We keep getting asked for the same thing by people who build assembly and test machines: a horizontal circulating pallet conveyor, a level rectangular loop that carries ten pallets past their stations. Each customer wants his own, so we'd build to order, about 20 a year. Each pallet takes 10 kg. The fixtures already exist and bolt down with M6 at the corners and mid-sides of a 570 x 150 mm rectangle. Two neighbouring stations need the pallet held to ±0.1 mm, stop after stop: the middle of one short side, and the nearby end of a long side. The other stops are for hand loading. Moving on by one pallet, including locating and letting go, may take 3.2 s.

The space swept by the pallets has to stay inside 3.8 x 1.6 m, because the customer's interlocked guard goes round it. He bolts it to his machine bed with M8. Before that it has to run on our floor, pallet tops 650 to 850 mm up. Keep it under 400 kg including whatever it stands on here. Supply is 220 V single phase with a 750 W motor, and there's air at 5 bar. It works in a dry assembly hall, so no oil bath or spray. The control cabinet is a separate job.

Parts and our hours should stay under €13,000 without the cabinet. We've the usual machine builder's shop: turning, welding, sawing, printing, sheet work and milling, with 1.7 m of travel on the big mill. Outside we can get castings, mouldings, grinding, hardening, plating, anodising and all the catalogue parts.

**Design reasoning**

**A long pallet round a tight corner**

The fixture's holes are 570 mm apart, so the pallet must be about 620 long. On one rigid carriage it would overhang far at both ends. I put it on two carriages with a vertical pivot each, 300 apart, like a railway wagon on bogies. Each carriage follows the rail and the pallet spans the chord.

The corner radius decides the floor space. As a pallet enters a corner its tail swings outward. At the worst point the pallet stands about 52° to the straight, and its tail reaches 160·sin 52° + 100·cos 52° = 188 mm beyond the rail's line, about 185 with the pallet's corners clipped. With a 200 mm radius the rail's middle line measures 2988 x 1051, so the pallets sweep about 3358 x 1421. A 300 mm radius with the same short straights would bring the width to almost 1.6 m and leave the guard nothing. I take 200.

**One motor for ten pallets**

Independent movers on linear motors would give free stops, but ten of them and their controls don't fit €13,000. One loop element with one servo does. A toothed belt would have to be made endless with ten cleats. A 10B-1 roller chain closes with a link, and its maker can extend chosen pins. Ten pallets at 46 links make 460 links, so every index of 730.25 mm puts each pallet where the last one stood. I order the chain self-lubricating and pre-stretched, which avoids an oil bath.

The chain runs inside the rail, on 52-tooth sprockets of 131.5 mm pitch radius. In a corner the carriage must therefore travel 200/131.5 = 1.52 times as far as the chain, and the chain's distance from the carriage changes there and with the take-up, so a rigid arm between them would jam. An acetal drag link of 40 mm centres joins an extended chain pin to a tow plate on the leading carriage. The tow pin sits between two preloaded urethane springs, so it doesn't knock when the pull reverses, and a lock can shift a pallet without dragging the whole chain. The link is also the fuse: two webs of 2.5 x 5 mm at about 65 MPa tear at 1.6 kN if a pallet jams at speed. In a slow jam the drive's torque limit trips first.

I allow 2 s for an index with a smooth cosine profile. Peak speed is π/2 x 0.73/2 = 0.57 m/s, or 42 rpm at the sprocket. Peak acceleration is π²/2 x 0.73/2² = 0.9 m/s². Pallets, loads, carriages and chain weigh about 165 kg, which takes 150 N. I add 330 N for corners, rollers and wipers, an estimate to be measured. That makes 480 N x 0.1315 m = 63 N m. The 750 W servo on a 50:1 planetary reducer gives 2.39 x 50 x 0.93 = 111 N m and up to 60 rpm. The loop is level, so there is no holding brake.

At full rated torque the chain pulls 111/0.1315 = 845 N on top of 300 N of tension. Two strands at right angles load the spindle with √(1145² + 300²) = 1.18 kN. The two 6205 bearings have their middles 33 apart, and the chain runs 60 above the lower one, so the upper one sees 1.18 x 60/33 = 2.15 kN, well within a 6205's ratings of 7.8 kN static and 14 kN dynamic. The drive sprocket's six screws can't be trusted with all the torque by friction, so an 8 mm dowel shares it. Alone, at 22 mm radius, it would carry 5 kN, or 100 MPa in shear.

The spindles at two diagonal corners slide outward 13 mm on jack screws. That takes up 4 x 13/√2 = 36.8 mm of chain, 0.5 %. Neither corner lies between the two accurate stations.

**Holding ±0.1 mm**

A chain can't place a pallet to a tenth, so it only brings the pallet near and a lock finishes the job. At each accurate station a shaft outside the frame swings two cam followers inward. One goes into a 40° V notch on the leading carriage and alone fixes the place along the rail. The other presses on a plain edge on the trailing carriage. Two notches would fight over the tolerance of the pivots' distance. The notch plates are O1 tool steel, hardened and blackened. The notch catches a pallet that stops 4 mm off.

A 32 mm cylinder at 5 bar pushes with 402 N on a crank 68 mm below the shaft. The followers touch 82.5 mm above it, so they press with 402 x 68/82.5 = 330 N between them. The stroke to the seat is 23 of the cylinder's 25 mm, so the followers stop the motion, not the piston.

Play must also vanish in the rail. I buy a matched set of hardened, ground V rail with V rollers; grinding our own arcs for 20 sets a year makes no sense. Each carriage has four rollers, the outer pair on eccentric studs that are turned in to a light preload. The inner pair stands closer together than the outer, so one setting fits straight and arc. The pivots are small crossed roller bearings, because one part has to take load and tilt.

**A flat frame from a 1.7 m mill**

A single 20 mm steel plate under the loop would weigh 3.03 x 1.09 x 0.02 x 7850 = 518 kg, over the limit by itself. A welded steel frame would need milling flat at 3 m. I use 40 x 80 aluminium profile standing upright, with four milled 6061 corner plates, 26 thick and let in flush. The plates carry arcs, spindles and the drive, so the accurate work sits in pieces 343 mm square. The long sides are two beams of 1514 mm each, butted in the middle and joined by steel bars in the slots, with a foot screwed across the joint. The 2338 mm nut strips for the rail are too long for the mill's travel, but a bar of 12 x 6 can be fed past the drill against a stop.

The longest span between feet is 1404 mm. A loaded pallet of 160 N bends the profile there by about 0.15 mm (FL³/48EI with I = 90 cm⁴), and two of them, 730 mm apart, by about 0.2 mm, before counting the rail's help. On our own four stands a long side spans up to 2.3 m and can sag about 2 mm under loaded pallets, so the final levelling belongs on the customer's bed.

Only the arcs are pinned, each by a round dowel and a diamond pin 200 mm apart. The diamond pin accepts small differences between the holes' distances in rail and plate. The straights are lined up to the arcs with a V gauge.

The pallets are 12 mm 6061 plate, milled and anodised. At 20 machines a year nothing repays a mould or a die, so the rest is milled, turned, sawn, or laser-cut and bent. The chain rides in milled HDPE guides with slotted holes, so that they can grow as they warm. Four welded tube stands, 600 high, carry the frame for running here. It only lies on them by its weight; clamps to keep it from sliding in an emergency stop aren't in the model yet and must be added first. Its foot brackets have slots for the customer's M8 bolts.

His bed needs four openings, each with at least 10 mm to spare round what hangs in it. Seen from above, with the long sides upright and the drive at the top right, x counts to the right and y upward from the loop's middle to the opening's middle:

- Drive: x 325, y 1294; 250 wide, 250 high, 450 free below the bed's top, with a way out for the cables.
- Lock on the short side: x 25, y -1470; 210 wide, 250 high, 280 free below, with a way out for the control cable, which comes down here from the junction box because the beams lie flush on the bed.
- Lock on the long side: x -500, y -1050; 250 wide, 210 high, 280 free below.
- Air hose: x -483, y -648; 50 in diameter, 100 free below.

**Leads, assembly and service**

No cable goes to a pallet. Valves, junction box and home switch sit on the frame's inner faces, with hoses and leads beside them. Motor power and encoder have M17 and M12 plugs, which can't be swapped.

The beams are loaded with nuts and joined, and the corner plates laid in loose. Long rails go down first, then the arcs. The carriages are rolled onto each rail from its open end, and the short rails close the loop. Then the plates are tightened, and spindles, drive, chain, tow plates, locks and pallets follow. An assembled carriage goes on only at an open rail end, so changing a complete one means lifting a short rail.

**Check against the brief**

- Ten pallets, 10 kg each, M6 on 570 x 150: met. A 98 N load midway between the pivots bends the plate 0.03 mm. At worst, all of it on the holes at one end, 135 mm beyond the pivot, bends it 0.13 mm there, the same at every stop, at under 5 MPa; 6061-T6 yields at 240.
- 3.2 s: 2 s of index plus 0.4 s each to lock and release gives 2.8 s. To be tested, because the friction is an estimate.
- ±0.1 mm at two stations: not shown yet. Play and tolerances from the lock shaft to the pallet have to be added up, and all ten pallets are to be tested.
- Swept space: met, 3.36 x 1.42 m.
- Pallet top on our stands: met, 743 mm.
- Under 400 kg: met by estimate, 325 kg with stands; to be weighed.
- 220 V, 750 W, 5 bar: met; an index asks 63 of the drive's 111 N m, and the locks' force is reckoned at 5 bar.
- M8 to the bed: open. The feet take M8, but the bed must have openings, because the drive hangs 411 mm below the feet, the lock cylinders' hangers 52 mm and the spare leads of their switches 260 mm, and the air hose enters the valve island from below, only 3 mm above the bed. Each customer must be asked, with the list above, whether his bed can have them, and no answer is in yet. If it can't, the frame needs legs more than 411 mm high.
- No oil bath or spray: met; the rail has oiled felts.
- 1.7 m of mill travel: met, the longest milled piece being 1514 mm.
- €13,000: not costed; suppliers' prices and our hours must be added up before release. The single motor, catalogue rail and chain, and stock profile serve it.

Weak spots: at 0.5 % wear the farthest pallet stops 18 mm off its place. Whether his hand stations can work with that is a question for each customer, still unanswered; if not, the chain must be renewed sooner. Another accurate station there could not, and the chain is renewed at that point at the latest. After each tensioning the stop must be taught again, midway between what the two locks ask. Chain and locks lie open, so the conveyor may run only inside the customer's guard. On our floor that guard is missing, so we put up a fence of our own from catalogue panels, 2 m high and 5.4 x 3.5 m inside, which stays in our hall for every machine. It leaves 1 m round the swept space. Its door has a two-channel switch in the stop button's circuit: when it's opened the drive brakes, and 0.3 s later the torque and the locks' air are cut. At 1.6 m/s a person takes 0.63 s from the door to the pallets, so 0.33 s remain for the switch to act and the air to vent, which is to be measured. The conveyor restarts only by a button outside the fence, from where the whole loop can be seen. Until the frame is clamped to its stands, the fence stands and this stop is tested, nobody may start the conveyor here.

design.py (build123d, millimetres) builds the pieces and their assembly, and ends with product, the parts list, where each made piece names the folder of its shop programs. Its other words: bodies: what moves as one, the first standing still; joins: how the copies of a body hold; joints: a tree, each at 0 in the pose drawn; loops: pins that close a linkage; couples: gears, screws, belts and cables; cables: drawn only; order: each copy with the way it comes from, and how far; show: about six seconds of the product at work; carries: the load of its use; yearly: how many are made in a year; spec: the ratings, loads, sizes and flows of such a product; drives: what moves each axis; tools: tool points with their payload; tolerances: datums, sizes and fits that matter, by piece. Part 1 of 3:

FILE: design.py
"""Horizontal circulating pallet conveyor: ten pallets, each on two roller carriages, chain-driven round a rectangular V rail."""
import math
from collections import defaultdict

from build123d import *


# Chain, ISO 606 10B-1, and the loop that it sets
PITCH, CHAIN_ROLLER, CHAIN_PIN, CHAIN_PLATE = 15.875, 10.16, 5.08, 14.7
CHAIN_INSIDE, CHAIN_INNER, CHAIN_OUTER, CHAIN_WIDTH = 9.65, 13.3, 16.6, 19.6
TEETH, PALLETS, PALLET_LINKS, SHORT_LINKS = 52, 10, 46, 41
LINKS = PALLETS * PALLET_LINKS
SHORT_RUN = SHORT_LINKS * PITCH
LONG_RUN = (LINKS - TEETH) / 2 * PITCH - SHORT_RUN
RUNS = (SHORT_RUN, LONG_RUN, SHORT_RUN, LONG_RUN)  # front, right, back, left
PALLET_PITCH = PALLET_LINKS * PITCH
CHAIN_R = PITCH / 2 / math.sin(math.pi / TEETH)
CHAIN_Z = 22.5  # heights are from the deck, the frame's top face
CORNER_RUN = TEETH / 4 * PITCH
FIRST_PIN = 2 * PALLET_PITCH + 7 * PITCH

# Stands
STAND_W, STAND_H, TUBE, TUBE_WALL, TUBE_R, CAP_T = 470, 600, 50, 3, 4, 3
STANDS = [(392, -1332, 3), (390, 902, -8), (-405, 1340, 3), (-308, -1358, 42)]  # x, y, turn

# Frame: profile 40 x 80, slot 8
BEAM_W, BEAM_H, BEAM_R, CORE_D = 40, 80, 2, 6.8
FACE, DECK = BEAM_W / 2, STAND_H + BEAM_H
UPPER_SLOT, LOWER_SLOT, LIP, SLOT_DEPTH = -20, -60, 4.5, 12.2
SLOT_HALF = [(4.25, 0), (4.25, LIP), (10, LIP), (10, 7), (4.8, SLOT_DEPTH)]
VOID_HALF = [(5.8, -12.7), (11, -7.5), (17.5, -7.5), (17.5, 7.5), (11, 7.5), (5.8, 12.7)]
CORNER_VOID, CORNER_VOID_IN = 4.5, 5
CROSS_Y = 500
ANCHOR_D, ANCHOR_DEPTH, ANCHOR_END, ANCHOR_SCREW = 20, 15, 20, 7.5
STRIP_W, STRIP_T, STRIP_END, SLOT_NUT_T = 12, 6, 9, 6.4  # the bars slide in with 0.5 to spare at each flank
SPLICE_SCREWS, SET_SCREW_L = range(-195, 196, 30), 12  # the long sides are spliced in the middle by two bars
FOOT_W, FOOT_H, FOOT_REACH, FOOT_T, FOOT_HOLES = 70, 70, 60, 10, 40
FOOT_SLOT_L, FOOT_SLOT_W, FOOT_SLOT_OUT = 26, 9, 38
FOOT_AT, MIDDLE_FEET = 110, (0, 710)  # beyond the sprocket's axis; along y

# Rail: a matched ring-guide set, size 28, with a 90 degree V on both edges
RAIL_R, RAIL_W, RAIL_H, RAIL_BASE, RAIL_HEAD, RAIL_LAND = 200, 28, 22, 18, 6, 1
VEE_Z, VEE_APEX = RAIL_H - RAIL_HEAD / 2, (RAIL_W + RAIL_LAND) / 2
RAIL_HOLE_PITCH, RAIL_SUNK, RAIL_DOWEL, RAIL_ROOT, RAIL_GAP = 40, 8, 5, 1, 0.1
ARC_HOLES, ARC_DOWELS = range(9, 90, 12), (15, 75)  # degrees
# A round dowel places each arc and a diamond pin clocks it: the holes' distance may differ by 0.07 either way, with 0.02 of play across
RAIL_DOWEL_L, DIAMOND_D, DIAMOND_W, DIAMOND_LAND, DIAMOND_L, DIAMOND_SHANK, DIAMOND_SHANK_L = 24, 4.96, 4, 1.2, 12, 5.02, 10
COLLAR_D, COLLAR_T, COLLAR_RECESS, COLLAR_SUNK = 8, 2, 9, 2.2  # the pin's collar lies captive under the rail

# Corner plates, from the sprocket's axis
PLATE_T, PLATE_IN, PLATE_OUT, PLATE_CUT, PLATE_TIP = 26, 123, RAIL_R + FACE, 65, 3
TOP_BOLTS, UNDER_BOLTS, UNDER_SUNK = (170,), (-80, 60), 12.5  # those under the rail go in from below
BEAM_HOLE, NOTCH_PLAY = 7, 0.5  # each plate can be drawn up to the straight rails' ends before it is tightened

# Sprockets
SPROCKET_D, SPROCKET_T, TOOTH_TAPER, TOOTH_SIDE = 270.5, 9, 8, 1.5
SPROCKET_BORE, SPROCKET_PCD, SPROCKET_SCREWS, ACCESS_D, ACCESS_R = 25, 44, 6, 20, 45
SPROCKET_Z = CHAIN_Z - SPROCKET_T / 2
# Their spindles, on two 6205 bearings
MAIN_BORE, MAIN_D, MAIN_W, MAIN_SPLIT = 25, 52, 15, 33.6
HOUSING_D, HOUSING_LOW, HOUSING_LIP, FLANGE_D, FLANGE_T, HOUSING_GRID = 70, -48, 46, 120, 8, (84, 40)
LOWER_BEARING, SPACER_L = -45, 18
UPPER_BEARING = LOWER_BEARING + MAIN_W + SPACER_L
CLIP_Z, CLIP_D, CLIP_T, CLIP_GROOVE = UPPER_BEARING + MAIN_W, 55, 2, 2.15
SHAFT_FLANGE, SHAFT_FLANGE_Z, SHOULDER_D, RELIEF_D, RELIEF_W, THREAD_END = 60, 9, 32, 22.6, 3, -55
STUB_D, STUB_END, STUB_KEY, STUB_KEY_L, STUB_KEY_DEPTH, STUB_KEY_Z = 22, -95, 6, 28, 3.5, -77
# A dowel, pressed flush into the drive shaft's flange, turns the sprocket by a blind hole in its underside; all four sprockets are alike
DRIVE_DOWEL, DRIVE_DOWEL_L, DRIVE_SLIP, DRIVE_SLIP_DEPTH, DRIVE_POSITION = 8, 14, 8.1, 5.5, 0.04
# Two spindles, neither between the locks, slide toward their corners to keep 300 N in the chain. They take up 36.8 of it, 0.5 %, of which a new
# chain needs 3.7 at most. At that wear the farthest pallet stops 18 off its place, and the chain is renewed.
TAKE_UP, SLACKEN, SPINDLE_TURN = 13, 2, -45  # outward; inward, to close the chain; their way on the plate
SLOT_TRAVEL, SLOT_MIDDLE = TAKE_UP + SLACKEN, (TAKE_UP - SLACKEN) / 2
JACK_AT, JACK_W, JACK_T, JACK_H, JACK_HOLES, JACK_DROP = 60, 50, 16, 20, 32, 11

# Drive: 750 W servo with an 80 flange, planetary reducer size 120, jaw coupling size 28
RATIO, DRIVE_CORNER, MOUNT_TURN = 50, 1, 45
CHEEK_W, CHEEK_H, MOUNT_T, CHEEK_SPAN, CHEEK_HOLES = 130, 130, 15, 145, 90
MOUNT_DOWEL, MOUNT_DOWEL_IN = 6, 12  # they centre the reducer under the spindle
REDUCER_Z = -PLATE_T - CHEEK_H - MOUNT_T
REDUCER_D, REDUCER_L, ADAPTER_L, REDUCER_PILOT, REDUCER_PCD, OUTPUT_D, OUTPUT_L = 115, 160, 55, 80, 100, 25, 55
MOTOR_W, MOTOR_L, MOTOR_FLANGE, MOTOR_PILOT, MOTOR_PCD, MOTOR_SHAFT, MOTOR_SHAFT_L = 80, 160, 10, 70, 90, 19, 35
MOTOR_SOCKETS = (-30, -140)
PLUG_THREADS = {"Servo plug": 17, "Encoder plug": 12}  # M17 for power, M12 (IEC 61076-2-101) for the encoder: neither fits the other's socket
COUPLING_D, COUPLING_HUB, COUPLING_GAP, COUPLING_COLLAR, COUPLING_SCREW_R = 65, 35, 20, 22, 23

# Pallets
PALLET_L, PALLET_W, PALLET_T, PALLET_CORNER, PALLET_Z = 620, 200, 12, 4, 51
PIVOT_SPAN, PIVOT_HOLE, RING_PCD, RING_SCREWS = 300, 20, 46, 8
PIVOT_SWING, PAYLOAD = 50, 10  # degrees each way; kg a pallet
FIXTURE_HOLES = [(x, y) for x in (-285, 0, 285) for y in (-75, 0, 75) if x or y]
# Pivots, on crossed roller bearings 20 x 36 x 8
PIVOT_BORE, PIVOT_D, PIVOT_W, PIVOT_SPLIT, PIVOT_Z = 20, 36, 8, 27.7, 45
PIVOT_TOP = PIVOT_Z + PIVOT_W
HUB_D, HUB_LOW, HUB_LIP, PALLET_RELIEF = 56, 42, 31, 6
HUB_TOP = PALLET_Z - 0.2  # the gap outlasts the ring's width tolerance, so that the screws always clamp it
BOSS_D, PIN_HEAD, PIN_LOW, PIN_FLOOR = 26, 3, 39.5, 39

# Carriages: x along the rail, y toward the chain
CAR_L, CAR_W, CAR_R, CAR_LOW, CAR_TOP = 90, 88, 6, 28, 40
ROLLER_D, ROLLER_W, ROLLER_ROOT, ROLLER_RACE, STUD_D, ECCENTRIC = 34, 14, 27, 15, 8, 0.75
ROLLER_Y = VEE_APEX + ROLLER_ROOT / 2  # no play: the eccentrics are turned in to 0.03 of preload and locked
OUTER_X, INNER_X = 30, 26  # one setting fits straight and arc
STUDS = [(-INNER_X, ROLLER_Y), (INNER_X, ROLLER_Y), (-OUTER_X - ECCENTRIC, -ROLLER_Y), (OUTER_X + ECCENTRIC, -ROLLER_Y)]
WIPER_W, WIPER_IN, WIPER_OUT, WIPER_LOW, WIPER_SCREW, WIPER_PEG, PEG_D = 14, 19, 37, 12, 24, 32, 3
TAB_W, TAB_T, TAB_R, TAB_ROOT, TAB_ROW, TAB_HOLES, TAB_DOWEL, TAB_DOWEL_SPAN = 34, 5, 3, 31, 38.5, 11, 4, 25
TAB_SLIP, TAB_POSITION = 4.03, 0.02  # the plates slip over the carriage's pressed dowels; the zone of each dowel hole's axis
NOTCH_FLANK, NOTCH_FLOOR, NOTCH_ROOT, NOTCH_TIP = 20, 45.5, 3.5, 65  # degrees a side: it catches a pallet that stops 4 off

# Tow: the pin rides on a rod between two urethane springs of 60 N/mm
# They give 1.2 to the 130 N of a loaded corner, and 1.9 to each lock when a worn-out chain has put 3.7 more between the two pallets.
TOW_Y, TOW_L, TOW_W, TOW_T, WINDOW_R, FLAG_W, FLAG_TIP = 65, 50, 24, 10, 2.5, 20, 106
TOW_PIN, TOW_FLATS, TOW_HEAD, TOW_HEAD_T, TOW_ROD, TOW_PLAY = 15, 11, 19, 1, 4, 0.1
SPRING_D, SPRING_BORE, SPRING_FREE, SPRING_FITTED = 10, 4.2, 16, 15
WINDOW_L, TOW_ROD_Z = TOW_FLATS + 2 * SPRING_FITTED, TOW_T / 2
LINK_L, LINK_W, LINK_T, LINK_WINDOW, LINK_WINDOW_AT, END_PLAY = 40, 21, 5, 16, 22, 0.1
LINK_DROP, BUSH_FLOAT = 0.6, 1  # room over the link and over its bush, for the chain's height
BUSH_BORE, BUSH_D, BUSH_SHANK, BUSH_L, BUSH_FLANGE = 5.15, 8, 6, 8, 12  # it runs on the chain's own pin
LINK_Z, BUSH_Z = CAR_TOP - LINK_DROP - LINK_T, CAR_TOP - LINK_DROP - BUSH_SHANK

# Chain guides: the link plates ride on two shelves, and the pins' ends pass between them
GUIDE_L, GUIDE_W, GUIDE_LOW, GUIDE_TOP, GROOVE_W = 400, 24, -3, 21, 16
SHELF_Z, CHANNEL_W, CHANNEL_Z = CHAIN_Z - CHAIN_OUTER / 2 - END_PLAY, 8, 11
RAMP_L, RAMP, GUIDE_SHIFT = 20, 2, 9  # each mouth falls and widens by that much; the guides follow the take-up
GUIDE_NUT_D, GUIDE_NUT_FLATS, GUIDE_NUT_HEAD, GUIDE_GRIP, GUIDE_PLAY, GUIDE_GROWTH = 9, 11, 3, 10, 0.2, 1.5
NUT_POCKET_L, NUT_POCKET_W = 17, 11.5
GUIDE_Y = RAIL_R - CHAIN_R
GUIDES = {SHORT_RUN: (0,), LONG_RUN: (-900, -300, 300, 900)}
GUIDE_HOLES = (-180, -60, 60, 180)
BRACKET_W, BRACKET_T, BRACKET_R, BRACKET_LOW, BRACKET_END = 30, 5, 5, -32, 15

# Locks: x along the rail from the station's middle, y inward
STATIONS = {"front": (0, 0), "left": (3, 1.5 * PALLET_PITCH)}  # side, place along it
PORTS_FACE = {"front": 1, "left": -1}
LOCK_Y, LOCK_Z, LOCK_D, LOCK_END, BLOCK_AT = -55, -40, 17, 160, 100
LOCK_BORE, LOCK_BEARING, LOCK_BEARING_W, LOCK_SPLIT = 15, 32, 9, 20.4  # bearing 6002
BLOCK_T, BLOCK_H, BLOCK_OUT, BLOCK_L, BLOCK_FOOT, BLOCK_SCREW, BLOCK_LIP, BLOCK_CORNER = 15, 66, 29, 35, 10, 26, 27, 4
BLOCK_IN = -FACE - LOCK_Y
KEY, KEY_L, KEY_DEPTH, KEY_PLAY = 5, 12, 3, 0.3  # DIN 6885
LEVER_T, LEVER_L, CRANK_T, CLAMP_W, CLAMP_END, CLAMP_SCREW, SLIT = 12, 74, 10, 38, -25, -16, 2
LEVER_HALF = [(CLAMP_W / 2, CLAMP_END), (CLAMP_W / 2, 25), (7.5, LEVER_L)]
CRANK_HALF = [(CLAMP_W / 2, CLAMP_END), (CLAMP_W / 2, 10), (10, 82)]
CRANK_DROP, CRANK_SLOT, CRANK_FLOAT, CLEVIS_PIN, FOLLOWER_D = 68, 69, 4, 10, 16
FOLLOWER_STUD, FOLLOWER_STUD_L, FOLLOWER_SHANK, FOLLOWER_TAP, FOLLOWER_CORE = 6, 16, 8, 19, 22  # CF6: a plain h7 shank, then M6
CYLINDER_W, CYLINDER_L, CYLINDER_BORE, STROKE, CYLINDER_HOLES, CYLINDER_PORTS, REEDS = 44, 58, 32, 25, 34, (-8, -50), ((8, -17), (-8, -42))
ROD_D, ROD_OUT, ROD_THREAD, ROD_NUT, CLEVIS_L, CLEVIS_W = 12, 7, 19, 5, 40, 20
HANGER_T, HANGER_W, HANGER_EAR, HANGER_SCREWS, HANGER_BORE = 12, 84, 10, 66, 22
HANGER_TOP = CRANK_DROP - LOCK_Z - BEAM_H
CLEVIS_Y = HANGER_T / 2 - ROD_OUT - ROD_NUT - CLEVIS_L
SEAT_STROKE = STROKE - 2  # the followers seat before the piston does, and press with 330 N
# The crank's slot stands square to the rod when the followers seat, so that the cylinder presses without side load
PIN_OPEN, PIN_SEATED, PIN_FREE = (out - CLEVIS_Y + LOCK_Y for out in (0, SEAT_STROKE, STROKE))  # the clevis pin, outward from the shaft
SLOT_OPEN, SLOT_FREE = (math.degrees(math.atan(pin / CRANK_DROP) - math.asin(PIN_SEATED / math.hypot(pin, CRANK_DROP))) for pin in (PIN_OPEN, PIN_FREE))
SLOT_SKEW = math.degrees(math.asin(PIN_SEATED / CRANK_SLOT))
LOCK_SWING, FREE_SWING = -SLOT_OPEN, SLOT_FREE - SLOT_OPEN
CRANK_LEAN = LOCK_SWING - SLOT_SKEW

# Home switch, valves and junction box on the frame's inner faces
SWITCH_AT, SWITCH_Y, SWITCH_D, SWITCH_HOLE, SWITCH_L, SWITCH_TOP = 590, 98, 12, 12.5, 62, CAR_TOP - 2
VALVES_AT, BOX_AT, UNIT_L, UNIT_H, UNIT_DEPTH, UNIT_HOLES, UNIT_EAR = 680, 260, 130, 34, 45, 146, 3.5
BOX_PORTS = [(x, y) for x in (-48, -16, 16, 48) for y in (-8, 8)]
HOSE_LANES = [(42, -60), (42, -69), (55, -60), (55, -69)]
LEAD_LANES = {1: (33, -50), 3: (39, -50), 5: (45, -50), 4: (33, -60), 6: (33, -66), 0: (27, -66), 2: (27, -60)}  # by the box's socket
HOLDERS, HOLDER_DEPTH = [(3, 950), (3, 1250), (3, 1390), (0, -400), (0, -110)], 43

# Loose leads: the reed switches' hanks, and the servo's cables across the floor to the cabinet
HANKS, HANK_FROM, HANK_TOP, HANK_LOW, HANK_W = {"front": (68, 8), "left": (-60, -110)}, -150, -255, -340, 22
FLOOR_RUN, CABINET_ENDS = [(300, 1330), (170, 1240), (-220, 880)], [(-527, 690), (-545, 720)]
DROPS = [(50, 100, 15), (35, 150, 25), (30, 70, 5)]  # motor, encoder, earth: straight out, hanging down to, aside on the floor
EARTH_END, FLOOR_WAY = (-517, 673), (5, 3, 0)
FRAMES = 24

# Holes for ISO 4762 screws: clearance, counterbore, its depth; and the threads' pitches
SCREW_HOLES = {4: (4.5, 8, 4.5), 5: (5.5, 10, 5.5), 6: (6.6, 11, 6.5), 8: (9, 15, 8.5), 10: (11, 18, 10.5)}
THREAD_PITCH = {4: 0.7, 5: 0.8, 6: 1, 8: 1.25, 10: 1.5}
HEADS = {4: (7, 3), 5: (8.5, 4), 6: (10, 5), 8: (13, 6), 10: (16, 8)}  # diameter, key
PORT_D, PORT_PITCH = 9.73, 0.907  # G1/8
LEAD_IN, EDGE_BREAK, FIT = 0.5, 0.3, 0.04  # chamfer at every seat, and at cut edges that a hand meets; play of a sliding pilot
SHAFT_PRESS, BORE_PRESS = 0.01, 0.02  # mean oversize of m5 seats and m6 dowels; mean undersize of an N7 bore

UP, DOWN, X, Y = Vector(0, 0, 1), Vector(0, 0, -1), Vector(1, 0, 0), Vector(0, 1, 0)
ON, UNDER = (Align.CENTER, Align.CENTER, Align.MIN), (Align.CENTER, Align.CENTER, Align.MAX)


# ---------------------------------------------------------------- patterns and features
def polar(radius, angles):
    return [(radius * math.cos(math.radians(a)), radius * math.sin(math.radians(a))) for a in angles]


def bolt_circle(diameter, count):
    return polar(diameter / 2, [(k + 0.5) * 360 / count for k in range(count)])


def pair(span):
    return (-span / 2, span / 2)


def grid(length, width):
    return [(x, y) for x in pair(length) for y in pair(width)]


def turned(points, angle):
    return [tuple(Vector(p).rotate(Axis.Z, angle))[:2] for p in points]


def both_sides(half):
    return half + [(-x, y) for x, y in reversed(half)]


def level(z):
    return Plane.XY.offset(z)


def lengthwise(z):
    """A level plane whose y runs along x."""
    return Plane((0, 0, z), x_dir=-Y, z_dir=UP)


def facing(at, z_dir, x_dir=None):
    return Plane(origin=at, x_dir=x_dir, z_dir=z_dir).location


def outline(points, plane=Plane.XY, radius=0):
    turning = sum(a[0] * b[1] - a[1] * b[0] for a, b in zip(points, points[1:] + points[:1]))
    with BuildSketch(plane) as sketch:
        Polygon(*(points if turning > 0 else points[::-1]), align=None)
        if radius:
            fillet(sketch.vertices(), radius)
    return sketch.sketch


def slots(points, length, width, plane=Plane.XY):
    """Slots that lie along the plane's y."""
    with BuildSketch(plane) as sketch:
        with Locations(*points):
            SlotOverall(length, width, rotation=90)
    return sketch.sketch


def hexagon(flats, z):
    with BuildSketch(level(z)) as sketch:
        RegularPolygon(flats / 2, 6, major_radius=False)
    return sketch.sketch


def disc(diameter, low, high, points=((0, 0),), mode=Mode.ADD):
    with Locations(*[(x, y, low) for x, y in points]):
        Cylinder(diameter / 2, high - low, align=ON, mode=mode)


def block(xs, ys, zs, mode=Mode.ADD):
    with Locations((sum(xs) / 2, sum(ys) / 2, sum(zs) / 2)):
        Box(xs[1] - xs[0], ys[1] - ys[0], zs[1] - zs[0], mode=mode)


def on_top(points, z):
    return [Pos(x, y, z) for x, y in points]


def drilled(mouths, diameter, depth):
    with Locations(*mouths):
        Cylinder(diameter / 2, depth, align=UNDER, mode=Mode.SUBTRACT)


def countersunk(mouths, diameter, edge=EDGE_BREAK):
    with Locations(*mouths):
        Cone(diameter / 2, diameter / 2 + edge, edge, align=UNDER, mode=Mode.SUBTRACT)


def seat(mouths, diameter, depth):
    """A fitting bore with its lead-in."""
    drilled(mouths, diameter, depth)
    countersunk(mouths, diameter, LEAD_IN)


def counterbored(mouths, size, depth):
    clear, bore, sunk = SCREW_HOLES[size]
    drilled(mouths, clear, depth)
    drilled(mouths, bore, sunk)


def blind_depths(size):
    """Depth of a blind thread, and of its core hole."""
    return 2.5 * size, 2.5 * size + 3 * THREAD_PITCH[size]


def tapped_blind(mouths, size):
    thread, core = blind_depths(size)
    drilled(mouths, size, thread)
    drilled(mouths, size - THREAD_PITCH[size], core)


def ring(bore, diameter, low, high, edge=0.3):
    with BuildPart() as part:
        disc(diameter, low, high)
        disc(bore, low, high, mode=Mode.SUBTRACT)
        if edge:
            chamfer(part.edges().filter_by(GeomType.CIRCLE), edge)
    return part.part


# ---------------------------------------------------------------- stands and frame
def tube_section(plane):
    with BuildSketch(plane) as section:
        RectangleRounded(TUBE, TUBE, TUBE_R)
        RectangleRounded(TUBE - 2 * TUBE_WALL, TUBE - 2 * TUBE_WALL, TUBE_R - TUBE_WALL, mode=Mode.SUBTRACT)
    return section.sketch


def make_stand_rail():
    with BuildPart() as rail:
        extrude(tube_section(Plane.YZ), amount=STAND_W / 2 - TUBE, both=True)
    return rail.part


def make_stand_leg():
    with BuildPart() as leg:
        extrude(tube_section(Plane.XY), amount=STAND_H - CAP_T)
    return leg.part


def make_stand_cap():
    with BuildPart() as cap:
        with BuildSketch():
            RectangleRounded(TUBE, TUBE, TUBE_R)
        extrude(amount=CAP_T)
    return cap.part


def profile_section(plane=Plane.XY):
    """Profile 40 x 80, hanging from its top face."""
    groove = outline(both_sides(SLOT_HALF))
    mouths = [(0, 0, 180), (0, -BEAM_H, 0)] + [(s * FACE, z, s * 90) for s in (-1, 1) for z in (UPPER_SLOT, LOWER_SLOT)]
    with BuildSketch(plane) as section:
        with Locations((0, -BEAM_H / 2)):
            RectangleRounded(BEAM_W, BEAM_H, BEAM_R)
            Polygon(*both_sides(VOID_HALF), align=None, mode=Mode.SUBTRACT)
            with Locations(*grid(BEAM_W - 2 * CORNER_VOID_IN, BEAM_H - 2 * CORNER_VOID_IN)):
                Rectangle(CORNER_VOID, CORNER_VOID, mode=Mode.SUBTRACT)
        with Locations((0, UPPER_SLOT), (0, LOWER_SLOT)):
            Circle(CORE_D / 2, mode=Mode.SUBTRACT)
        with Locations(*[Location((x, y, 0), turn) for x, y, turn in mouths]):
            add(groove, mode=Mode.SUBTRACT)
    return section.sketch


def rail_holes(run):
    """Along that run's rail, from its middle."""
    count = round(run / RAIL_HOLE_PITCH)
    return [(k - (count - 1) / 2) * RAIL_HOLE_PITCH for k in range(count)]


def in_strip(run):
    """Those of a rail's screws that go into the nut strip."""
    return [x for x in rail_holes(run) if abs(x) < run / 2 - PLATE_IN]


def in_plate(run):
    """Those that go into a corner plate, from the sprocket's axis."""
    return [x - run / 2 for x in rail_holes(run) if x > run / 2 - PLATE_IN]


def in_line(xs, z=0):
    return [Pos(x, 0, z) for x in xs]


def beam_holes(run, bolts, ends=(-1, 1)):
    return [end * (run / 2 + t) for end in ends for t in bolts]


def under_bolts(run, ends=(-1, 1)):
    return [facing((x, 0, -BEAM_H), DOWN, X) for x in beam_holes(run, UNDER_BOLTS, ends)]


def notch_start(run):
    return run / 2 - PLATE_IN - NOTCH_PLAY


def beam(run, ends):
    """The ends named, -1 and 1 along x, are mitred and notched; a beam with one of them ends square in the side's middle."""
    with BuildPart() as part:
        for end in ends:
            extrude(profile_section(Plane.YZ), amount=end * (run / 2 + PLATE_OUT))
        mitres = both_sides([(run / 2 + RAIL_R - y, y) for y in (-BEAM_W, BEAM_W)])
        extrude(outline(mitres), amount=2 * BEAM_H, both=True, mode=Mode.INTERSECT)
        for end in ends:  # the corner plates lie flush with the deck
            block(sorted((end * notch_start(run), end * run)), pair(2 * BEAM_W), (-PLATE_T, 0), Mode.SUBTRACT)
        drilled(in_line(beam_holes(run, TOP_BOLTS + UNDER_BOLTS, ends)), BEAM_HOLE, BEAM_H)
        drilled(under_bolts(run, ends), SCREW_HOLES[6][1], UNDER_SUNK)
    return part.part


def make_short_beam():
    return beam(SHORT_RUN, (-1, 1))


def make_upstream_beam():
    return beam(LONG_RUN, (-1,))


def make_downstream_beam():
    return beam(LONG_RUN, (1,))


CROSS_L = SHORT_RUN + 2 * RAIL_R - BEAM_W
ANCHORS = [facing((s * (CROSS_L / 2 - ANCHOR_END), 0, z), way, X * s) for s in (-1, 1) for z, way in ((0, UP), (-BEAM_H, DOWN))]


def make_cross_member():
    with BuildPart() as member:
        Box(CROSS_L, BEAM_W, BEAM_H, align=UNDER)
        chamfer(member.faces().filter_by(Axis.X).edges(), EDGE_BREAK)
        extrude(profile_section(Plane.YZ), amount=CROSS_L / 2, both=True, mode=Mode.INTERSECT)
        seat(ANCHORS, ANCHOR_D, ANCHOR_DEPTH)
    return member.part


def slot_bar(threads):
    with BuildPart() as bar:
        Box(2 * (threads[-1] + STRIP_END), STRIP_W, STRIP_T, align=UNDER)
        drilled(in_line(threads), 6, STRIP_T)
    return bar.part


def make_long_nut_strip():
    return slot_bar(in_strip(LONG_RUN))


def make_short_nut_strip():
    return slot_bar(in_strip(SHORT_RUN))


def make_splice_bar():
    return slot_bar(SPLICE_SCREWS)


def over_beams(along_short, along_long):
    """Points of a corner plate over both beams; x runs along the short one."""
    return [(t, RAIL_R) for t in along_short] + [(RAIL_R, t) for t in along_long]


PLATE_OUTLINE = [(PLATE_CUT - PLATE_IN, -PLATE_IN), (PLATE_OUT, -PLATE_IN), (PLATE_OUT, PLATE_OUT - PLATE_TIP),
                 (PLATE_OUT - PLATE_TIP, PLATE_OUT), (-PLATE_IN, PLATE_OUT), (-PLATE_IN, PLATE_CUT - PLATE_IN)]
PLATE_TAPS = over_beams(in_plate(SHORT_RUN), in_plate(LONG_RUN)) + polar(RAIL_R, ARC_HOLES)
PLATE_DOWELS = polar(RAIL_R, ARC_DOWELS)
PLATE_SCREWS, PLATE_THREADS = over_beams(TOP_BOLTS, TOP_BOLTS), over_beams(UNDER_BOLTS, UNDER_BOLTS)
PLATE_EDGE_TAPS = [mouth for t in pair(FOOT_HOLES) for mouth in
                   (facing((PLATE_OUT, FOOT_AT + t, UPPER_SLOT), X), facing((FOOT_AT + t, PLATE_OUT, UPPER_SLOT), Y))]
LOCK_TAP = facing((PLATE_OUT, STATIONS["left"][1] + BLOCK_AT + BLOCK_SCREW - LONG_RUN / 2, UPPER_SLOT), X)
HOUSING_HOLES = grid(*HOUSING_GRID)
HOUSING_TAPS = turned([(x, y + SLOT_MIDDLE) for x, y in HOUSING_HOLES], SPINDLE_TURN)
JACK_TAPS = turned([(x, -JACK_AT) for x in pair(JACK_HOLES)], SPINDLE_TURN)
MOUNT_HOLES, MOUNT_DOWELS = grid(CHEEK_HOLES, CHEEK_SPAN), [(0, y) for y in pair(CHEEK_SPAN)]
CHEEK_BOLTS, CHEEK_DOWELS = turned(MOUNT_HOLES, MOUNT_TURN), turned(MOUNT_DOWELS, MOUNT_TURN)


def corner_plate(take_up=False, drive=False, lock=False):
    with BuildPart() as plate:
        extrude(outline(PLATE_OUTLINE), amount=-PLATE_T)
        if take_up:  # the spindle slides toward the corner
            extrude(slots([(0, SLOT_MIDDLE)], HOUSING_D + SLOT_TRAVEL, HOUSING_D, Plane.XY.rotated((0, 0, SPINDLE_TURN))), amount=-PLATE_T, mode=Mode.SUBTRACT)
        else:
            Hole(HOUSING_D / 2)
        chamfer(plate.faces().sort_by(Axis.Z)[-1].edges(), LEAD_IN)
        drilled(on_top(HOUSING_TAPS, 0), 8, PLATE_T)
        tapped_blind(on_top(PLATE_TAPS, 0) + PLATE_EDGE_TAPS + [LOCK_TAP] * lock, 6)
        drilled(on_top(PLATE_DOWELS, 0), RAIL_DOWEL, PLATE_T)
        drilled(on_top(PLATE_DOWELS[1:], 0), COLLAR_RECESS, COLLAR_SUNK)
        counterbored(on_top(PLATE_SCREWS, 0), 6, PLATE_T)
        drilled(on_top(PLATE_THREADS, 0), 6, PLATE_T)
        if drive:
            counterbored(on_top(CHEEK_BOLTS, 0), 6, PLATE_T)
            drilled(on_top(CHEEK_DOWELS, 0), MOUNT_DOWEL, PLATE_T)
        if take_up:  # at these corners the long and the short beam change places
            drilled(on_top(JACK_TAPS, 0), 6, PLATE_T)
            mirror(about=Plane((0, 0, 0), z_dir=(1, -1, 0)), mode=Mode.REPLACE)
    return plate.part


def make_drive_plate():
    return corner_plate(drive=True)


def make_idler_plate():
    return corner_plate(lock=True)


def make_tension_plate():
    return corner_plate(take_up=True)


FOOT_SCREWS = [facing((x, FOOT_T, BEAM_H + z), Y, X) for z in (UPPER_SLOT, LOWER_SLOT) for x in pair(FOOT_HOLES)]
FOOT_SLOTS = [(x, FOOT_SLOT_OUT) for x in pair(FOOT_HOLES)]


def make_foot_bracket():
    angle = [(0, 0), (FOOT_REACH, 0), (FOOT_REACH, FOOT_T), (FOOT_T, FOOT_T), (FOOT_T, FOOT_H), (0, FOOT_H)]
    with BuildPart() as foot:
        extrude(outline(angle, Plane.YZ), amount=FOOT_W / 2, both=True)
        counterbored(FOOT_SCREWS, 6, FOOT_T)
        extrude(slots(FOOT_SLOTS, FOOT_SLOT_L, FOOT_SLOT_W), amount=FOOT_T, mode=Mode.SUBTRACT)  # for the user's M8 bolts
    return foot.part


# ---------------------------------------------------------------- rails and chain guides
RAIL_FLAT = VEE_APEX - RAIL_HEAD / 2
RAIL_SECTION = both_sides([(RAIL_BASE / 2, 0), (RAIL_BASE / 2, RAIL_H - RAIL_HEAD), (RAIL_FLAT, RAIL_H - RAIL_HEAD),
                           (RAIL_W / 2, VEE_Z - RAIL_LAND / 2), (RAIL_W / 2, VEE_Z + RAIL_LAND / 2), (RAIL_FLAT, RAIL_H)])


def rail_section(plane, middle=0):
    with BuildSketch(plane) as section:
        add(outline([(middle + y, z) for y, z in RAIL_SECTION]))
        fillet([section.vertices().sort_by_distance((middle + y, RAIL_H - RAIL_HEAD))[0] for y in pair(RAIL_BASE)], RAIL_ROOT)
    return section.sketch


def drill_rail(holes):
    drilled(holes, SCREW_HOLES[6][0], RAIL_H)
    drilled(holes, SCREW_HOLES[6][1], RAIL_SUNK)


def straight_rail(run):
    with BuildPart() as rail:
        extrude(rail_section(Plane.YZ), amount=(run - RAIL_GAP) / 2, both=True)
        drill_rail(in_line(rail_holes(run), RAIL_H))
    return rail.part


def make_long_rail():
    return straight_rail(LONG_RUN)


def make_short_rail():
    return straight_rail(SHORT_RUN)


def make_corner_rail():
    with BuildPart() as rail:
        revolve(rail_section(Plane.XZ, RAIL_R), Axis.Z, 90)
        drill_rail(on_top(polar(RAIL_R, ARC_HOLES), RAIL_H))
        drilled(on_top(PLATE_DOWELS, RAIL_H), RAIL_DOWEL, RAIL_H)
        drilled(on_top(PLATE_DOWELS, RAIL_H), SCREW_HOLES[6][0], RAIL_SUNK)
    return rail.part


GUIDE_FIXED = GUIDE_HOLES[1]
GUIDE_SLOTS = [(x, 0) for x in GUIDE_HOLES if x != GUIDE_FIXED]


def make_chain_guide():
    """One nut keeps it in place; on the others it slides as it warms."""
    throat, end = GUIDE_L / 2 - RAMP_L, GUIDE_L / 2
    with BuildPart() as mouth:
        extrude(outline([(throat, -GROOVE_W / 2), (end, -GROOVE_W / 2 - RAMP), (end, GROOVE_W / 2 + RAMP), (throat, GROOVE_W / 2)]), amount=GUIDE_TOP)
        extrude(outline([(throat, SHELF_Z), (end, SHELF_Z - RAMP), (end, GUIDE_TOP), (throat, GUIDE_TOP)], Plane.XZ), amount=GUIDE_W, both=True, mode=Mode.INTERSECT)
    with BuildPart() as guide:
        block(pair(GUIDE_L), pair(GUIDE_W), (GUIDE_LOW, GUIDE_TOP))
        block(pair(GUIDE_L), pair(GROOVE_W), (SHELF_Z, GUIDE_TOP), Mode.SUBTRACT)
        block(pair(GUIDE_L), pair(CHANNEL_W), (CHANNEL_Z, GUIDE_TOP), Mode.SUBTRACT)
        with PolarLocations(0, 2):
            add(mouth.part, mode=Mode.SUBTRACT)
        extrude(slots([(0, x) for x in GUIDE_HOLES], NUT_POCKET_L, NUT_POCKET_W, lengthwise(GUIDE_LOW + GUIDE_GRIP)), amount=GUIDE_TOP, mode=Mode.SUBTRACT)
        bore = GUIDE_NUT_D + GUIDE_PLAY
        extrude(slots([(0, x) for x, _ in GUIDE_SLOTS], bore + 2 * GUIDE_GROWTH, bore, lengthwise(GUIDE_LOW)), amount=GUIDE_GRIP, mode=Mode.SUBTRACT)
        drilled(in_line([GUIDE_FIXED], GUIDE_LOW + GUIDE_GRIP), bore, GUIDE_GRIP)
    return guide.part


def make_guide_nut():
    """Its shank is longer than the guide is thick, so the screw clamps steel on steel; the pocket keeps its head from turning."""
    shank = GUIDE_GRIP + GUIDE_PLAY
    with BuildPart() as nut:
        disc(GUIDE_NUT_D, 0, shank)
        extrude(hexagon(GUIDE_NUT_FLATS, shank), amount=GUIDE_NUT_HEAD)
        Hole(5 / 2)  # M5
    return nut.part


BRACKET_SCREW = facing((0, FACE + BRACKET_T, UPPER_SLOT), Y, X)


def bent_bracket(hole_y, hole_d, shift=0):
    """An angle on the beam's inner face; its level leg has a hole, or a slot for that much shift toward the rail."""
    tip, inner, under = hole_y + BRACKET_END, FACE + BRACKET_T, GUIDE_LOW - BRACKET_T
    with BuildPart() as bracket:
        with BuildSketch(Plane.YZ) as side:
            Polygon((FACE, BRACKET_LOW), (inner, BRACKET_LOW), (inner, under), (tip, under), (tip, GUIDE_LOW), (FACE, GUIDE_LOW), align=None)
            fillet(side.vertices().sort_by_distance((inner, under))[0], BRACKET_R)
            fillet(side.vertices().sort_by_distance((FACE, GUIDE_LOW))[0], BRACKET_R + BRACKET_T)
        extrude(amount=BRACKET_W / 2, both=True)
        drilled([BRACKET_SCREW], SCREW_HOLES[6][0], BRACKET_T)
        if shift:
            extrude(slots([(0, hole_y - shift / 2)], hole_d + shift, hole_d, level(under)), amount=BRACKET_T, mode=Mode.SUBTRACT)
        else:
            drilled([Pos(0, hole_y, GUIDE_LOW)], hole_d, BRACKET_T)
    return bracket.part


def make_guide_bracket():
    """Its slot lets the guide follow the chain's take-up."""
    return bent_bracket(GUIDE_Y, SCREW_HOLES[5][0], GUIDE_SHIFT)


def make_switch_bracket():
    return bent_bracket(SWITCH_Y, SWITCH_HOLE)


# ---------------------------------------------------------------- sprockets, spindles and motor mount
def tooth_gap():
    """Half a gap after ISO 606: its floor, the seat's end, a point of the flank and the tip's corner."""
    seat_r, flank_r, half = 0.505 * CHAIN_ROLLER, 0.12 * CHAIN_ROLLER * (TEETH + 2), 70 - 45 / TEETH
    out = Vector(-1, 0).rotate(Axis.Z, -half)
    end, centre = Vector(CHAIN_R, 0) + out * seat_r, Vector(CHAIN_R, 0) + out * (seat_r + flank_r)
    swing = math.acos((centre.length ** 2 + (SPROCKET_D / 2) ** 2 - flank_r ** 2) / (centre.length * SPROCKET_D))
    tip = centre.normalized().rotate(Axis.Z, -math.degrees(swing)) * SPROCKET_D / 2
    flank = centre + ((end + tip) / 2 - centre).normalized() * flank_r
    return [(CHAIN_R - seat_r, 0)] + [(p.X, p.Y) for p in (end, flank, tip)]


SPROCKET_HOLES = bolt_circle(SPROCKET_PCD, SPROCKET_SCREWS)
DRIVE_HOLE = (SPROCKET_PCD / 2, 0)
DRIVE_MOUTH = facing((*DRIVE_HOLE, -SPROCKET_T / 2), DOWN)
ACCESS_HOLE = (0, ACCESS_R)  # a key reaches the housing's screws through it


def make_sprocket():
    tip_r, half = SPROCKET_D / 2, SPROCKET_T / 2
    face = [(0, half), (tip_r - TOOTH_TAPER, half), (tip_r, half - TOOTH_SIDE)]
    floor, end, flank, tip = tooth_gap()
    with BuildSketch() as gap:
        with BuildLine():
            ThreePointArc(end, flank, tip)
            Polyline(tip, (tip_r + 1, tip[1]), (tip_r + 1, 0))
            mirror(about=Plane.XZ)
            ThreePointArc(end, floor, (end[0], -end[1]))
        make_face()
    with BuildPart() as sprocket:
        revolve(outline(face + [(r, -z) for r, z in reversed(face)], Plane.XZ), Axis.Z)
        with BuildSketch():
            with PolarLocations(0, TEETH):
                add(gap.sketch)
        extrude(amount=SPROCKET_T, both=True, mode=Mode.SUBTRACT)
        seat([facing((0, 0, -half), DOWN)], SPROCKET_BORE, SPROCKET_T)
        drilled(on_top(SPROCKET_HOLES, half), SCREW_HOLES[6][0], SPROCKET_T)
        drilled(on_top([ACCESS_HOLE], half), ACCESS_D, SPROCKET_T)
        seat([DRIVE_MOUTH], DRIVE_SLIP, DRIVE_SLIP_DEPTH)
        drilled([DRIVE_MOUTH], DRIVE_SLIP - 0.2, DRIVE_SLIP_DEPTH + 1)
    return sprocket.part


def end_edges(part):
    circles = part.edges().filter_by(GeomType.CIRCLE).group_by(Axis.Z)
    return circles[0] + circles[-1]


def make_bearing_housing():
    with BuildPart() as housing:
        disc(FLANGE_D, 0, FLANGE_T)
        disc(HOUSING_D - FIT, HOUSING_LOW, 0)
        disc(MAIN_D, LOWER_BEARING, FLANGE_T, mode=Mode.SUBTRACT)
        Hole(HOUSING_LIP / 2)
        chamfer(end_edges(housing), LEAD_IN)
        disc(CLIP_D, CLIP_Z, CLIP_Z + CLIP_GROOVE, mode=Mode.SUBTRACT)  # DIN 472
        extrude(slots(HOUSING_HOLES, SCREW_HOLES[8][0] + SLOT_TRAVEL, SCREW_HOLES[8][0]), amount=FLANGE_T, mode=Mode.SUBTRACT)
    return housing.part


RELIEF_Z = LOWER_BEARING - 0.5
DRIVE_SEAT = DRIVE_DOWEL - BORE_PRESS / 2  # N7


def sprocket_shaft(stub):
    with BuildPart() as shaft:
        disc(SPROCKET_BORE - FIT, SPROCKET_Z, SPROCKET_Z + SPROCKET_T)
        disc(SHAFT_FLANGE, SHAFT_FLANGE_Z, SPROCKET_Z)
        disc(SHOULDER_D, CLIP_Z, SHAFT_FLANGE_Z)
        disc(MAIN_BORE + SHAFT_PRESS, RELIEF_Z + RELIEF_W, CLIP_Z)
        disc(RELIEF_D, RELIEF_Z, RELIEF_Z + RELIEF_W)
        disc(MAIN_BORE, THREAD_END, RELIEF_Z)  # M25 x 1.5 for lock nut KM5
        chamfer(end_edges(shaft), 2 * LEAD_IN)
        if stub:
            disc(STUB_D, STUB_END, THREAD_END)
            chamfer(shaft.faces().sort_by(Axis.Z)[0].edges(), 2 * LEAD_IN)
            extrude(slots([(0, STUB_KEY_Z)], STUB_KEY_L, STUB_KEY, Plane.YZ.offset(STUB_D / 2)), amount=-STUB_KEY_DEPTH, mode=Mode.SUBTRACT)
            drilled(on_top([DRIVE_HOLE], SPROCKET_Z), DRIVE_SEAT, SPROCKET_Z - SHAFT_FLANGE_Z)
        drilled(on_top(SPROCKET_HOLES, SPROCKET_Z), 6, SPROCKET_Z - SHAFT_FLANGE_Z)
    return shaft.part


def make_idler_shaft():
    return sprocket_shaft(stub=False)


def make_drive_shaft():
    return sprocket_shaft(stub=True)


INNER_SPACER, OUTER_SPACER = (MAIN_BORE + 0.2, SHOULDER_D), (HOUSING_LIP, MAIN_D - 0.2)  # bore, outside


def make_inner_spacer():
    return ring(*INNER_SPACER, 0, SPACER_L)


def make_outer_spacer():
    return ring(*OUTER_SPACER, 0, SPACER_L)


JACK_SCREWS = [facing((x, 0, -JACK_H), DOWN) for x in pair(JACK_HOLES)]
JACK_THREAD = facing((0, -JACK_T / 2, -JACK_DROP), -Y)


def make_jack_block():
    with BuildPart() as jack:
        Box(JACK_W, JACK_T, JACK_H, align=UNDER)
        drilled(JACK_SCREWS, SCREW_HOLES[6][0], JACK_H)
        drilled([JACK_THREAD], 8, JACK_T)
    return jack.part


CHEEK_TAPS = [facing((x, 0, z), way) for z, way in ((0, UP), (-CHEEK_H, DOWN)) for x in pair(CHEEK_HOLES)]
CHEEK_SEATS = [facing((0, 0, 0), UP), facing((0, 0, -CHEEK_H), DOWN)]
EARTH_TAP = facing((22, -70, 0), DOWN, -Y)  # the frame's earth, on a spot left bare of anodising
REDUCER_HOLES, MOTOR_HOLES = bolt_circle(REDUCER_PCD, 4), bolt_circle(MOTOR_PCD, 4)


def make_mount_cheek():
    with BuildPart() as cheek:
        Box(CHEEK_W, MOUNT_T, CHEEK_H, align=UNDER)
        tapped_blind(CHEEK_TAPS, 6)
        seat(CHEEK_SEATS, MOUNT_DOWEL, MOUNT_DOWEL_IN + 1)
        drilled(CHEEK_SEATS, MOUNT_DOWEL - 0.2, MOUNT_DOWEL_IN + 2)
    return cheek.part


def make_mount_plate():
    with BuildPart() as plate:
        Box(CHEEK_W, CHEEK_SPAN + MOUNT_T, MOUNT_T, align=ON)
        seat([facing((0, 0, 0), DOWN)], REDUCER_PILOT, MOUNT_T)
        drilled(on_top(REDUCER_HOLES, MOUNT_T), SCREW_HOLES[10][0], MOUNT_T)
        drilled(on_top(MOUNT_HOLES, MOUNT_T), SCREW_HOLES[6][0], MOUNT_T)
        drilled(on_top(MOUNT_DOWELS, MOUNT_T), MOUNT_DOWEL, MOUNT_T)
        drilled([EARTH_TAP], 6, MOUNT_T)
    return plate.part


# ---------------------------------------------------------------- pallets and carriages
RING_HOLES = bolt_circle(RING_PCD, RING_SCREWS)
PIVOTS = [(x, 0) for x in pair(PIVOT_SPAN)]
PALLET_SCREWS = [(px + x, y) for px, _ in PIVOTS for x, y in RING_HOLES]
TAB_SCREWS, TAB_DOWELS = ([(x, TAB_ROW) for x in pair(span)] for span in (TAB_HOLES, TAB_DOWEL_SPAN))


def make_pallet():
    with BuildPart() as pallet:
        Box(PALLET_L, PALLET_W, PALLET_T, align=ON)
        chamfer(pallet.edges().filter_by(Axis.Z), PALLET_CORNER)
        chamfer(pallet.faces().sort_by(Axis.Z)[-1].edges(), LEAD_IN)
        chamfer(pallet.faces().sort_by(Axis.Z)[0].edges(), EDGE_BREAK)
        under = [facing((x, y, 0), DOWN) for x, y in PIVOTS]
        seat(under, PIVOT_D, PIVOT_TOP - PALLET_Z)  # centres and clamps the bearing's outer ring
        drilled(under, HUB_LIP, PALLET_RELIEF)
        drilled(under, PIVOT_HOLE, PALLET_T)
        counterbored(on_top(PALLET_SCREWS, PALLET_T), 4, PALLET_T)
        drilled(on_top(FIXTURE_HOLES, PALLET_T), 6, PALLET_T)  # M6 for the user's fixture
        for holes, diameter in ((PIVOTS, PIVOT_HOLE), (PALLET_SCREWS, SCREW_HOLES[4][1]), (FIXTURE_HOLES, 6)):
            countersunk(on_top(holes, PALLET_T), diameter)
        for holes, diameter in ((PALLET_SCREWS, SCREW_HOLES[4][0]), (FIXTURE_HOLES, 6)):
            countersunk([facing((x, y, 0), DOWN) for x, y in holes], diameter)
    return pallet.part


def make_carriage_plate():
    thick = CAR_TOP - CAR_LOW
    with BuildPart() as plate:
        with BuildSketch(level(CAR_LOW)):
            RectangleRounded(CAR_L, CAR_W, CAR_R)
        extrude(amount=thick)
        disc(BOSS_D, CAR_TOP, PIVOT_Z)
        seat([Pos(0, 0, PIVOT_Z)], PIVOT_BORE, PIVOT_Z - PIN_FLOOR)
        drilled([Pos(0, 0, CAR_TOP)], 6, thick)
        seat([facing((x, y, CAR_LOW), DOWN) for x, y in STUDS], STUD_D, thick)
        drilled(on_top(grid(TAB_HOLES, 2 * TAB_ROW), CAR_TOP), 5, thick)
        drilled(on_top(grid(TAB_DOWEL_SPAN, 2 * TAB_ROW), CAR_TOP), TAB_DOWEL, thick)
        drilled(on_top([(0, -WIPER_PEG), (0, WIPER_PEG)], CAR_TOP), PEG_D, thick)
        counterbored(on_top([(0, -WIPER_SCREW), (0, WIPER_SCREW)], CAR_TOP), 4, thick)
    return plate.part


def make_pivot_hub():
    with BuildPart() as hub:
        disc(HUB_D, HUB_LOW, HUB_TOP)
        disc(PIVOT_D, PIVOT_Z, HUB_TOP, mode=Mode.SUBTRACT)  # H7
        disc(HUB_LIP, HUB_LOW, PIVOT_Z, mode=Mode.SUBTRACT)
        chamfer(hub.faces().sort_by(Axis.Z)[-1].edges(), LEAD_IN)
        drilled(on_top(RING_HOLES, HUB_TOP), 4, HUB_TOP - HUB_LOW)
    return hub.part


PIN_D = PIVOT_BORE - 0.01  # g6


def make_pivot_pin():
    with BuildPart() as pin:
        disc(BOSS_D, PIVOT_TOP, PIVOT_TOP + PIN_HEAD)
        disc(PIN_D, PIN_LOW, PIVOT_TOP)
        chamfer(end_edges(pin), LEAD_IN)
        counterbored([Pos(0, 0, PIVOT_TOP + PIN_HEAD)], 6, PIVOT_TOP + PIN_HEAD - PIN_LOW)
    return pin.part


def tab_holes():
    drilled(on_top(TAB_SCREWS, TAB_T), SCREW_HOLES[5][0], TAB_T)
    drilled(on_top(TAB_DOWELS, TAB_T), TAB_SLIP, TAB_T)


NOTCH_APEX = -LOCK_Y - FOLLOWER_D / 2 / math.sin(math.radians(NOTCH_FLANK))
THRUST_Y = -LOCK_Y - FOLLOWER_D / 2


def tab(tip):
    extrude(outline(both_sides([(TAB_W / 2, TAB_ROOT), (TAB_W / 2, tip)]), radius=TAB_R), amount=TAB_T)
    tab_holes()


def make_notch_plate():
    """On the driven carriage: a follower is pressed onto both flanks, and this alone places the pallet along the rail."""
    flank = [((y - NOTCH_APEX) * math.tan(math.radians(NOTCH_FLANK)), y) for y in (NOTCH_FLOOR, NOTCH_TIP + FOLLOWER_D)]
    with BuildPart() as plate:
        tab(NOTCH_TIP)
        extrude(outline(both_sides(flank), radius=NOTCH_ROOT), amount=TAB_T, mode=Mode.SUBTRACT)
    return plate.part


def make_thrust_plate():
    """On the trailing carriage: the second follower presses on its plain edge."""
    with BuildPart() as plate:
        tab(THRUST_Y)
    return plate.part


TOW_IN, TOW_OUT = TOW_Y - TOW_W / 2, TOW_Y + TOW_W / 2
ROD_MOUTH = facing((TOW_L / 2, TOW_Y, TOW_ROD_Z), X)


def tow_blank(flag):
    half = [(TAB_W / 2, TAB_ROOT), (TAB_W / 2, TOW_IN), (TOW_L / 2, TOW_IN), (TOW_L / 2, TOW_OUT)] + [(FLAG_W / 2, TOW_OUT), (FLAG_W / 2, FLAG_TIP)] * flag
    with BuildPart() as blank:
        extrude(outline(both_sides(half), radius=TAB_R + LEAD_IN), amount=TOW_T)
    return blank.part

def tow_window():
    with BuildSketch() as window:
        with Locations((0, TOW_Y)):
            RectangleRounded(WINDOW_L, TOW_PIN, WINDOW_R)
    return window.sketch


def tow_plate(flag):
    with BuildPart() as part:
        add(tow_blank(flag))
        block(pair(TOW_L), (TAB_ROOT, CAR_W / 2), (TAB_T, TOW_T), Mode.SUBTRACT)  # the screws' heads stay under the pallet
        extrude(tow_window(), amount=TOW_T, mode=Mode.SUBTRACT)
        drilled([ROD_MOUTH], TOW_ROD - BORE_PRESS, TOW_L)
        tab_holes()
    return part.part


def make_tow_plate():
    return tow_plate(flag=False)


def make_home_tow_plate():
    """Its tongue is the home switch's flag."""
    return tow_plate(flag=True)


TOW_SHOULDER = LINK_Z - CAR_TOP
TOW_PIN_MOUTH = facing((TOW_FLATS / 2, 0, TOW_ROD_Z), X)


def make_tow_pin():
    """The tow plate's underside is z = 0; the springs bear on the flats."""
    with BuildPart() as pin:
        disc(TOW_PIN - TOW_PLAY, TOW_SHOULDER, TOW_T)
        chamfer(pin.faces().sort_by(Axis.Z)[-1].edges(), LEAD_IN)
        disc(TOW_HEAD, TOW_SHOULDER - TOW_HEAD_T, TOW_SHOULDER)
        with PolarLocations(0, 2):
            block((TOW_FLATS / 2, TOW_PIN), pair(TOW_PIN), (-LINK_DROP, TOW_T), Mode.SUBTRACT)
        drilled([TOW_PIN_MOUTH], TOW_ROD + TOW_PLAY, TOW_FLATS)
    return pin.part


LINK_EYES = [(Pos(0, 0, LINK_T), TOW_PIN), (Pos(LINK_L, 0, LINK_T), BUSH_D)]
LINK_MOUTH = Pos(LINK_WINDOW_AT, 0, LINK_T)


def make_drag_link():
    """It tows the carriage, runs dry, and swings as the chain wanders across the rail in the corners and with the take-up.
    If a pallet jams, the two webs beside its window tear at about 1.6 kN, before the chain's hardened pin bends."""
    with BuildPart() as link:
        with BuildSketch():
            with Locations((LINK_L / 2, 0)):
                SlotCenterToCenter(LINK_L, LINK_W)
        extrude(amount=LINK_T)
        for mouth, bore in LINK_EYES:
            seat([mouth], bore, LINK_T)
        drilled([LINK_MOUTH], LINK_WINDOW, LINK_T)
    return link.part


def make_drive_bush():
    """Its flange lies on the drag link, and the chain's pin can rise and fall in it."""
    with BuildPart() as bush:
        disc(BUSH_D - TOW_PLAY, 0, BUSH_SHANK)
        chamfer(bush.faces().sort_by(Axis.Z)[0].edges(), LEAD_IN)
        disc(BUSH_FLANGE, BUSH_SHANK, BUSH_L)
        seat([facing((0, 0, 0), DOWN)], BUSH_BORE, BUSH_L)
    return bush.part


# ---------------------------------------------------------------- locks
BLOCK_SCREWS = [facing((BLOCK_IN - BLOCK_FOOT, y, BLOCK_SCREW), -X, UP) for y in pair(UPPER_SLOT - LOWER_SLOT)]
LOCK_KEYS = [(-PIVOT_SPAN / 2, LOCK_BORE, LOCK_SWING), (PIVOT_SPAN / 2, LOCK_BORE, LOCK_SWING), (0, LOCK_D, 180 + CRANK_LEAN)]  # z, seat, turn from +y


def make_lock_block():
    """The shaft runs along z, and +x faces the beam."""
    with BuildPart() as part:
        block((-BLOCK_OUT, BLOCK_IN), pair(BLOCK_H), (0, BLOCK_T))
        chamfer(part.edges().filter_by(Axis.Z).group_by(Axis.X)[0], BLOCK_CORNER)
        block((BLOCK_IN - BLOCK_FOOT, BLOCK_IN), pair(BLOCK_H), (0, BLOCK_L))
        seat([facing((0, 0, 0), DOWN)], LOCK_BEARING - BORE_PRESS, LOCK_BEARING_W)
        Hole(BLOCK_LIP / 2)
        drilled(BLOCK_SCREWS, SCREW_HOLES[6][0], BLOCK_FOOT)
    return part.part


def key_seat(z, diameter, turn):
    """The floor of a keyway in the lock shaft; its y runs along the shaft."""
    return Rot(0, 0, turn) * facing((0, diameter / 2 - KEY_DEPTH, z), Y, X)


LEVER_SEAT = LOCK_BORE - FIT / 2  # the bearings pass over it


def make_lock_shaft():
    with BuildPart() as shaft:
        Cylinder(LEVER_SEAT / 2, 2 * LOCK_END)
        chamfer(end_edges(shaft), 2 * LEAD_IN)
        Cylinder((LOCK_BORE + SHAFT_PRESS) / 2, 2 * (BLOCK_AT + LOCK_BEARING_W))
        Cylinder(LOCK_D / 2, 2 * BLOCK_AT)
        for key in LOCK_KEYS:
            extrude(slots([(0, 0)], KEY_L, KEY, Plane(key_seat(*key))), amount=KEY, mode=Mode.SUBTRACT)
    return shaft.part


CLAMP_MOUTH = facing((CLAMP_W / 2, CLAMP_SCREW, 0), X)
FOLLOWER_SEAT = facing((0, LEVER_L, 0), Y)


def clamp_hub(bore, thick):
    """A keyed bore, slit and drawn shut by an M5 screw."""
    seat([Pos(0, 0, thick / 2)], bore, thick)
    block(pair(KEY), (0, bore / 2 + KEY - KEY_DEPTH + KEY_PLAY), pair(thick), Mode.SUBTRACT)
    block(pair(SLIT), (CLAMP_END, 0), pair(thick), Mode.SUBTRACT)
    drilled([CLAMP_MOUTH], 5, CLAMP_W)
    drilled([CLAMP_MOUTH], SCREW_HOLES[5][0], CLAMP_W / 2)


def arm_blank(half, thick):
    with BuildPart() as arm:
        extrude(outline(both_sides(half), radius=TAB_R), amount=thick / 2, both=True)
    return arm.part


def make_lock_lever():
    with BuildPart() as lever:
        add(arm_blank(LEVER_HALF, LEVER_T))
        clamp_hub(LOCK_BORE, LEVER_T)
        drilled([FOLLOWER_SEAT], FOLLOWER_STUD, FOLLOWER_TAP)  # reamed H7 for the shank, M6 below it
        drilled([FOLLOWER_SEAT], FOLLOWER_STUD - THREAD_PITCH[FOLLOWER_STUD], FOLLOWER_CORE)
    return lever.part


def make_lock_crank():
    with BuildPart() as crank:
        add(arm_blank(CRANK_HALF, CRANK_T))
        clamp_hub(LOCK_D, CRANK_T)
        with BuildSketch():
            with Locations((0, CRANK_SLOT)):
                SlotCenterToCenter(CRANK_FLOAT, CLEVIS_PIN, rotation=90 + SLOT_SKEW)
        extrude(amount=CRANK_T, both=True, mode=Mode.SUBTRACT)
    return crank.part


HANGER_SIDE = CYLINDER_W / 2 + 2
HANGER_HALF = [(HANGER_SIDE, -HANGER_SIDE), (HANGER_SIDE, HANGER_TOP - HANGER_EAR), (HANGER_W / 2, HANGER_TOP - HANGER_EAR), (HANGER_W / 2, HANGER_TOP)]
HANGER_MOUTHS = [facing((x, HANGER_TOP - HANGER_EAR, HANGER_T / 2), -Y, X) for x in pair(HANGER_SCREWS)]
CYLINDER_SCREWS = grid(CYLINDER_HOLES, CYLINDER_HOLES)


def make_cylinder_hanger():
    """The cylinder's face lies on z = 0, and +y is up."""
    with BuildPart() as hanger:
        extrude(outline(both_sides(HANGER_HALF), radius=TAB_R + LEAD_IN), amount=HANGER_T)
        Hole(HANGER_BORE / 2)
        drilled(on_top(CYLINDER_SCREWS, HANGER_T), SCREW_HOLES[6][0], HANGER_T)
        drilled(HANGER_MOUTHS, SCREW_HOLES[6][0], HANGER_EAR)
    return hanger.part


# ---------------------------------------------------------------- the path round the loop
def on_loop(distance, radius, arc):
    """The point that far round the four sprocket axes at that radius, anticlockwise from the front run's start; a corner counts as arc."""
    distance %= sum(RUNS) + 4 * arc
    centre, way = complex(-SHORT_RUN, -LONG_RUN) / 2, 1
    for run in RUNS:
        if distance <= run + arc:
            break
        distance, centre, way = distance - run - arc, centre + way * run, way * 1j
    return centre + way * (min(distance, run) - 1j * radius * 1j ** (max(distance - run, 0) / arc))


def chain_point(distance):
    return on_loop(distance, CHAIN_R, CORNER_RUN)


TRACK_R = RAIL_R + ROLLER_Y  # of the outer rollers
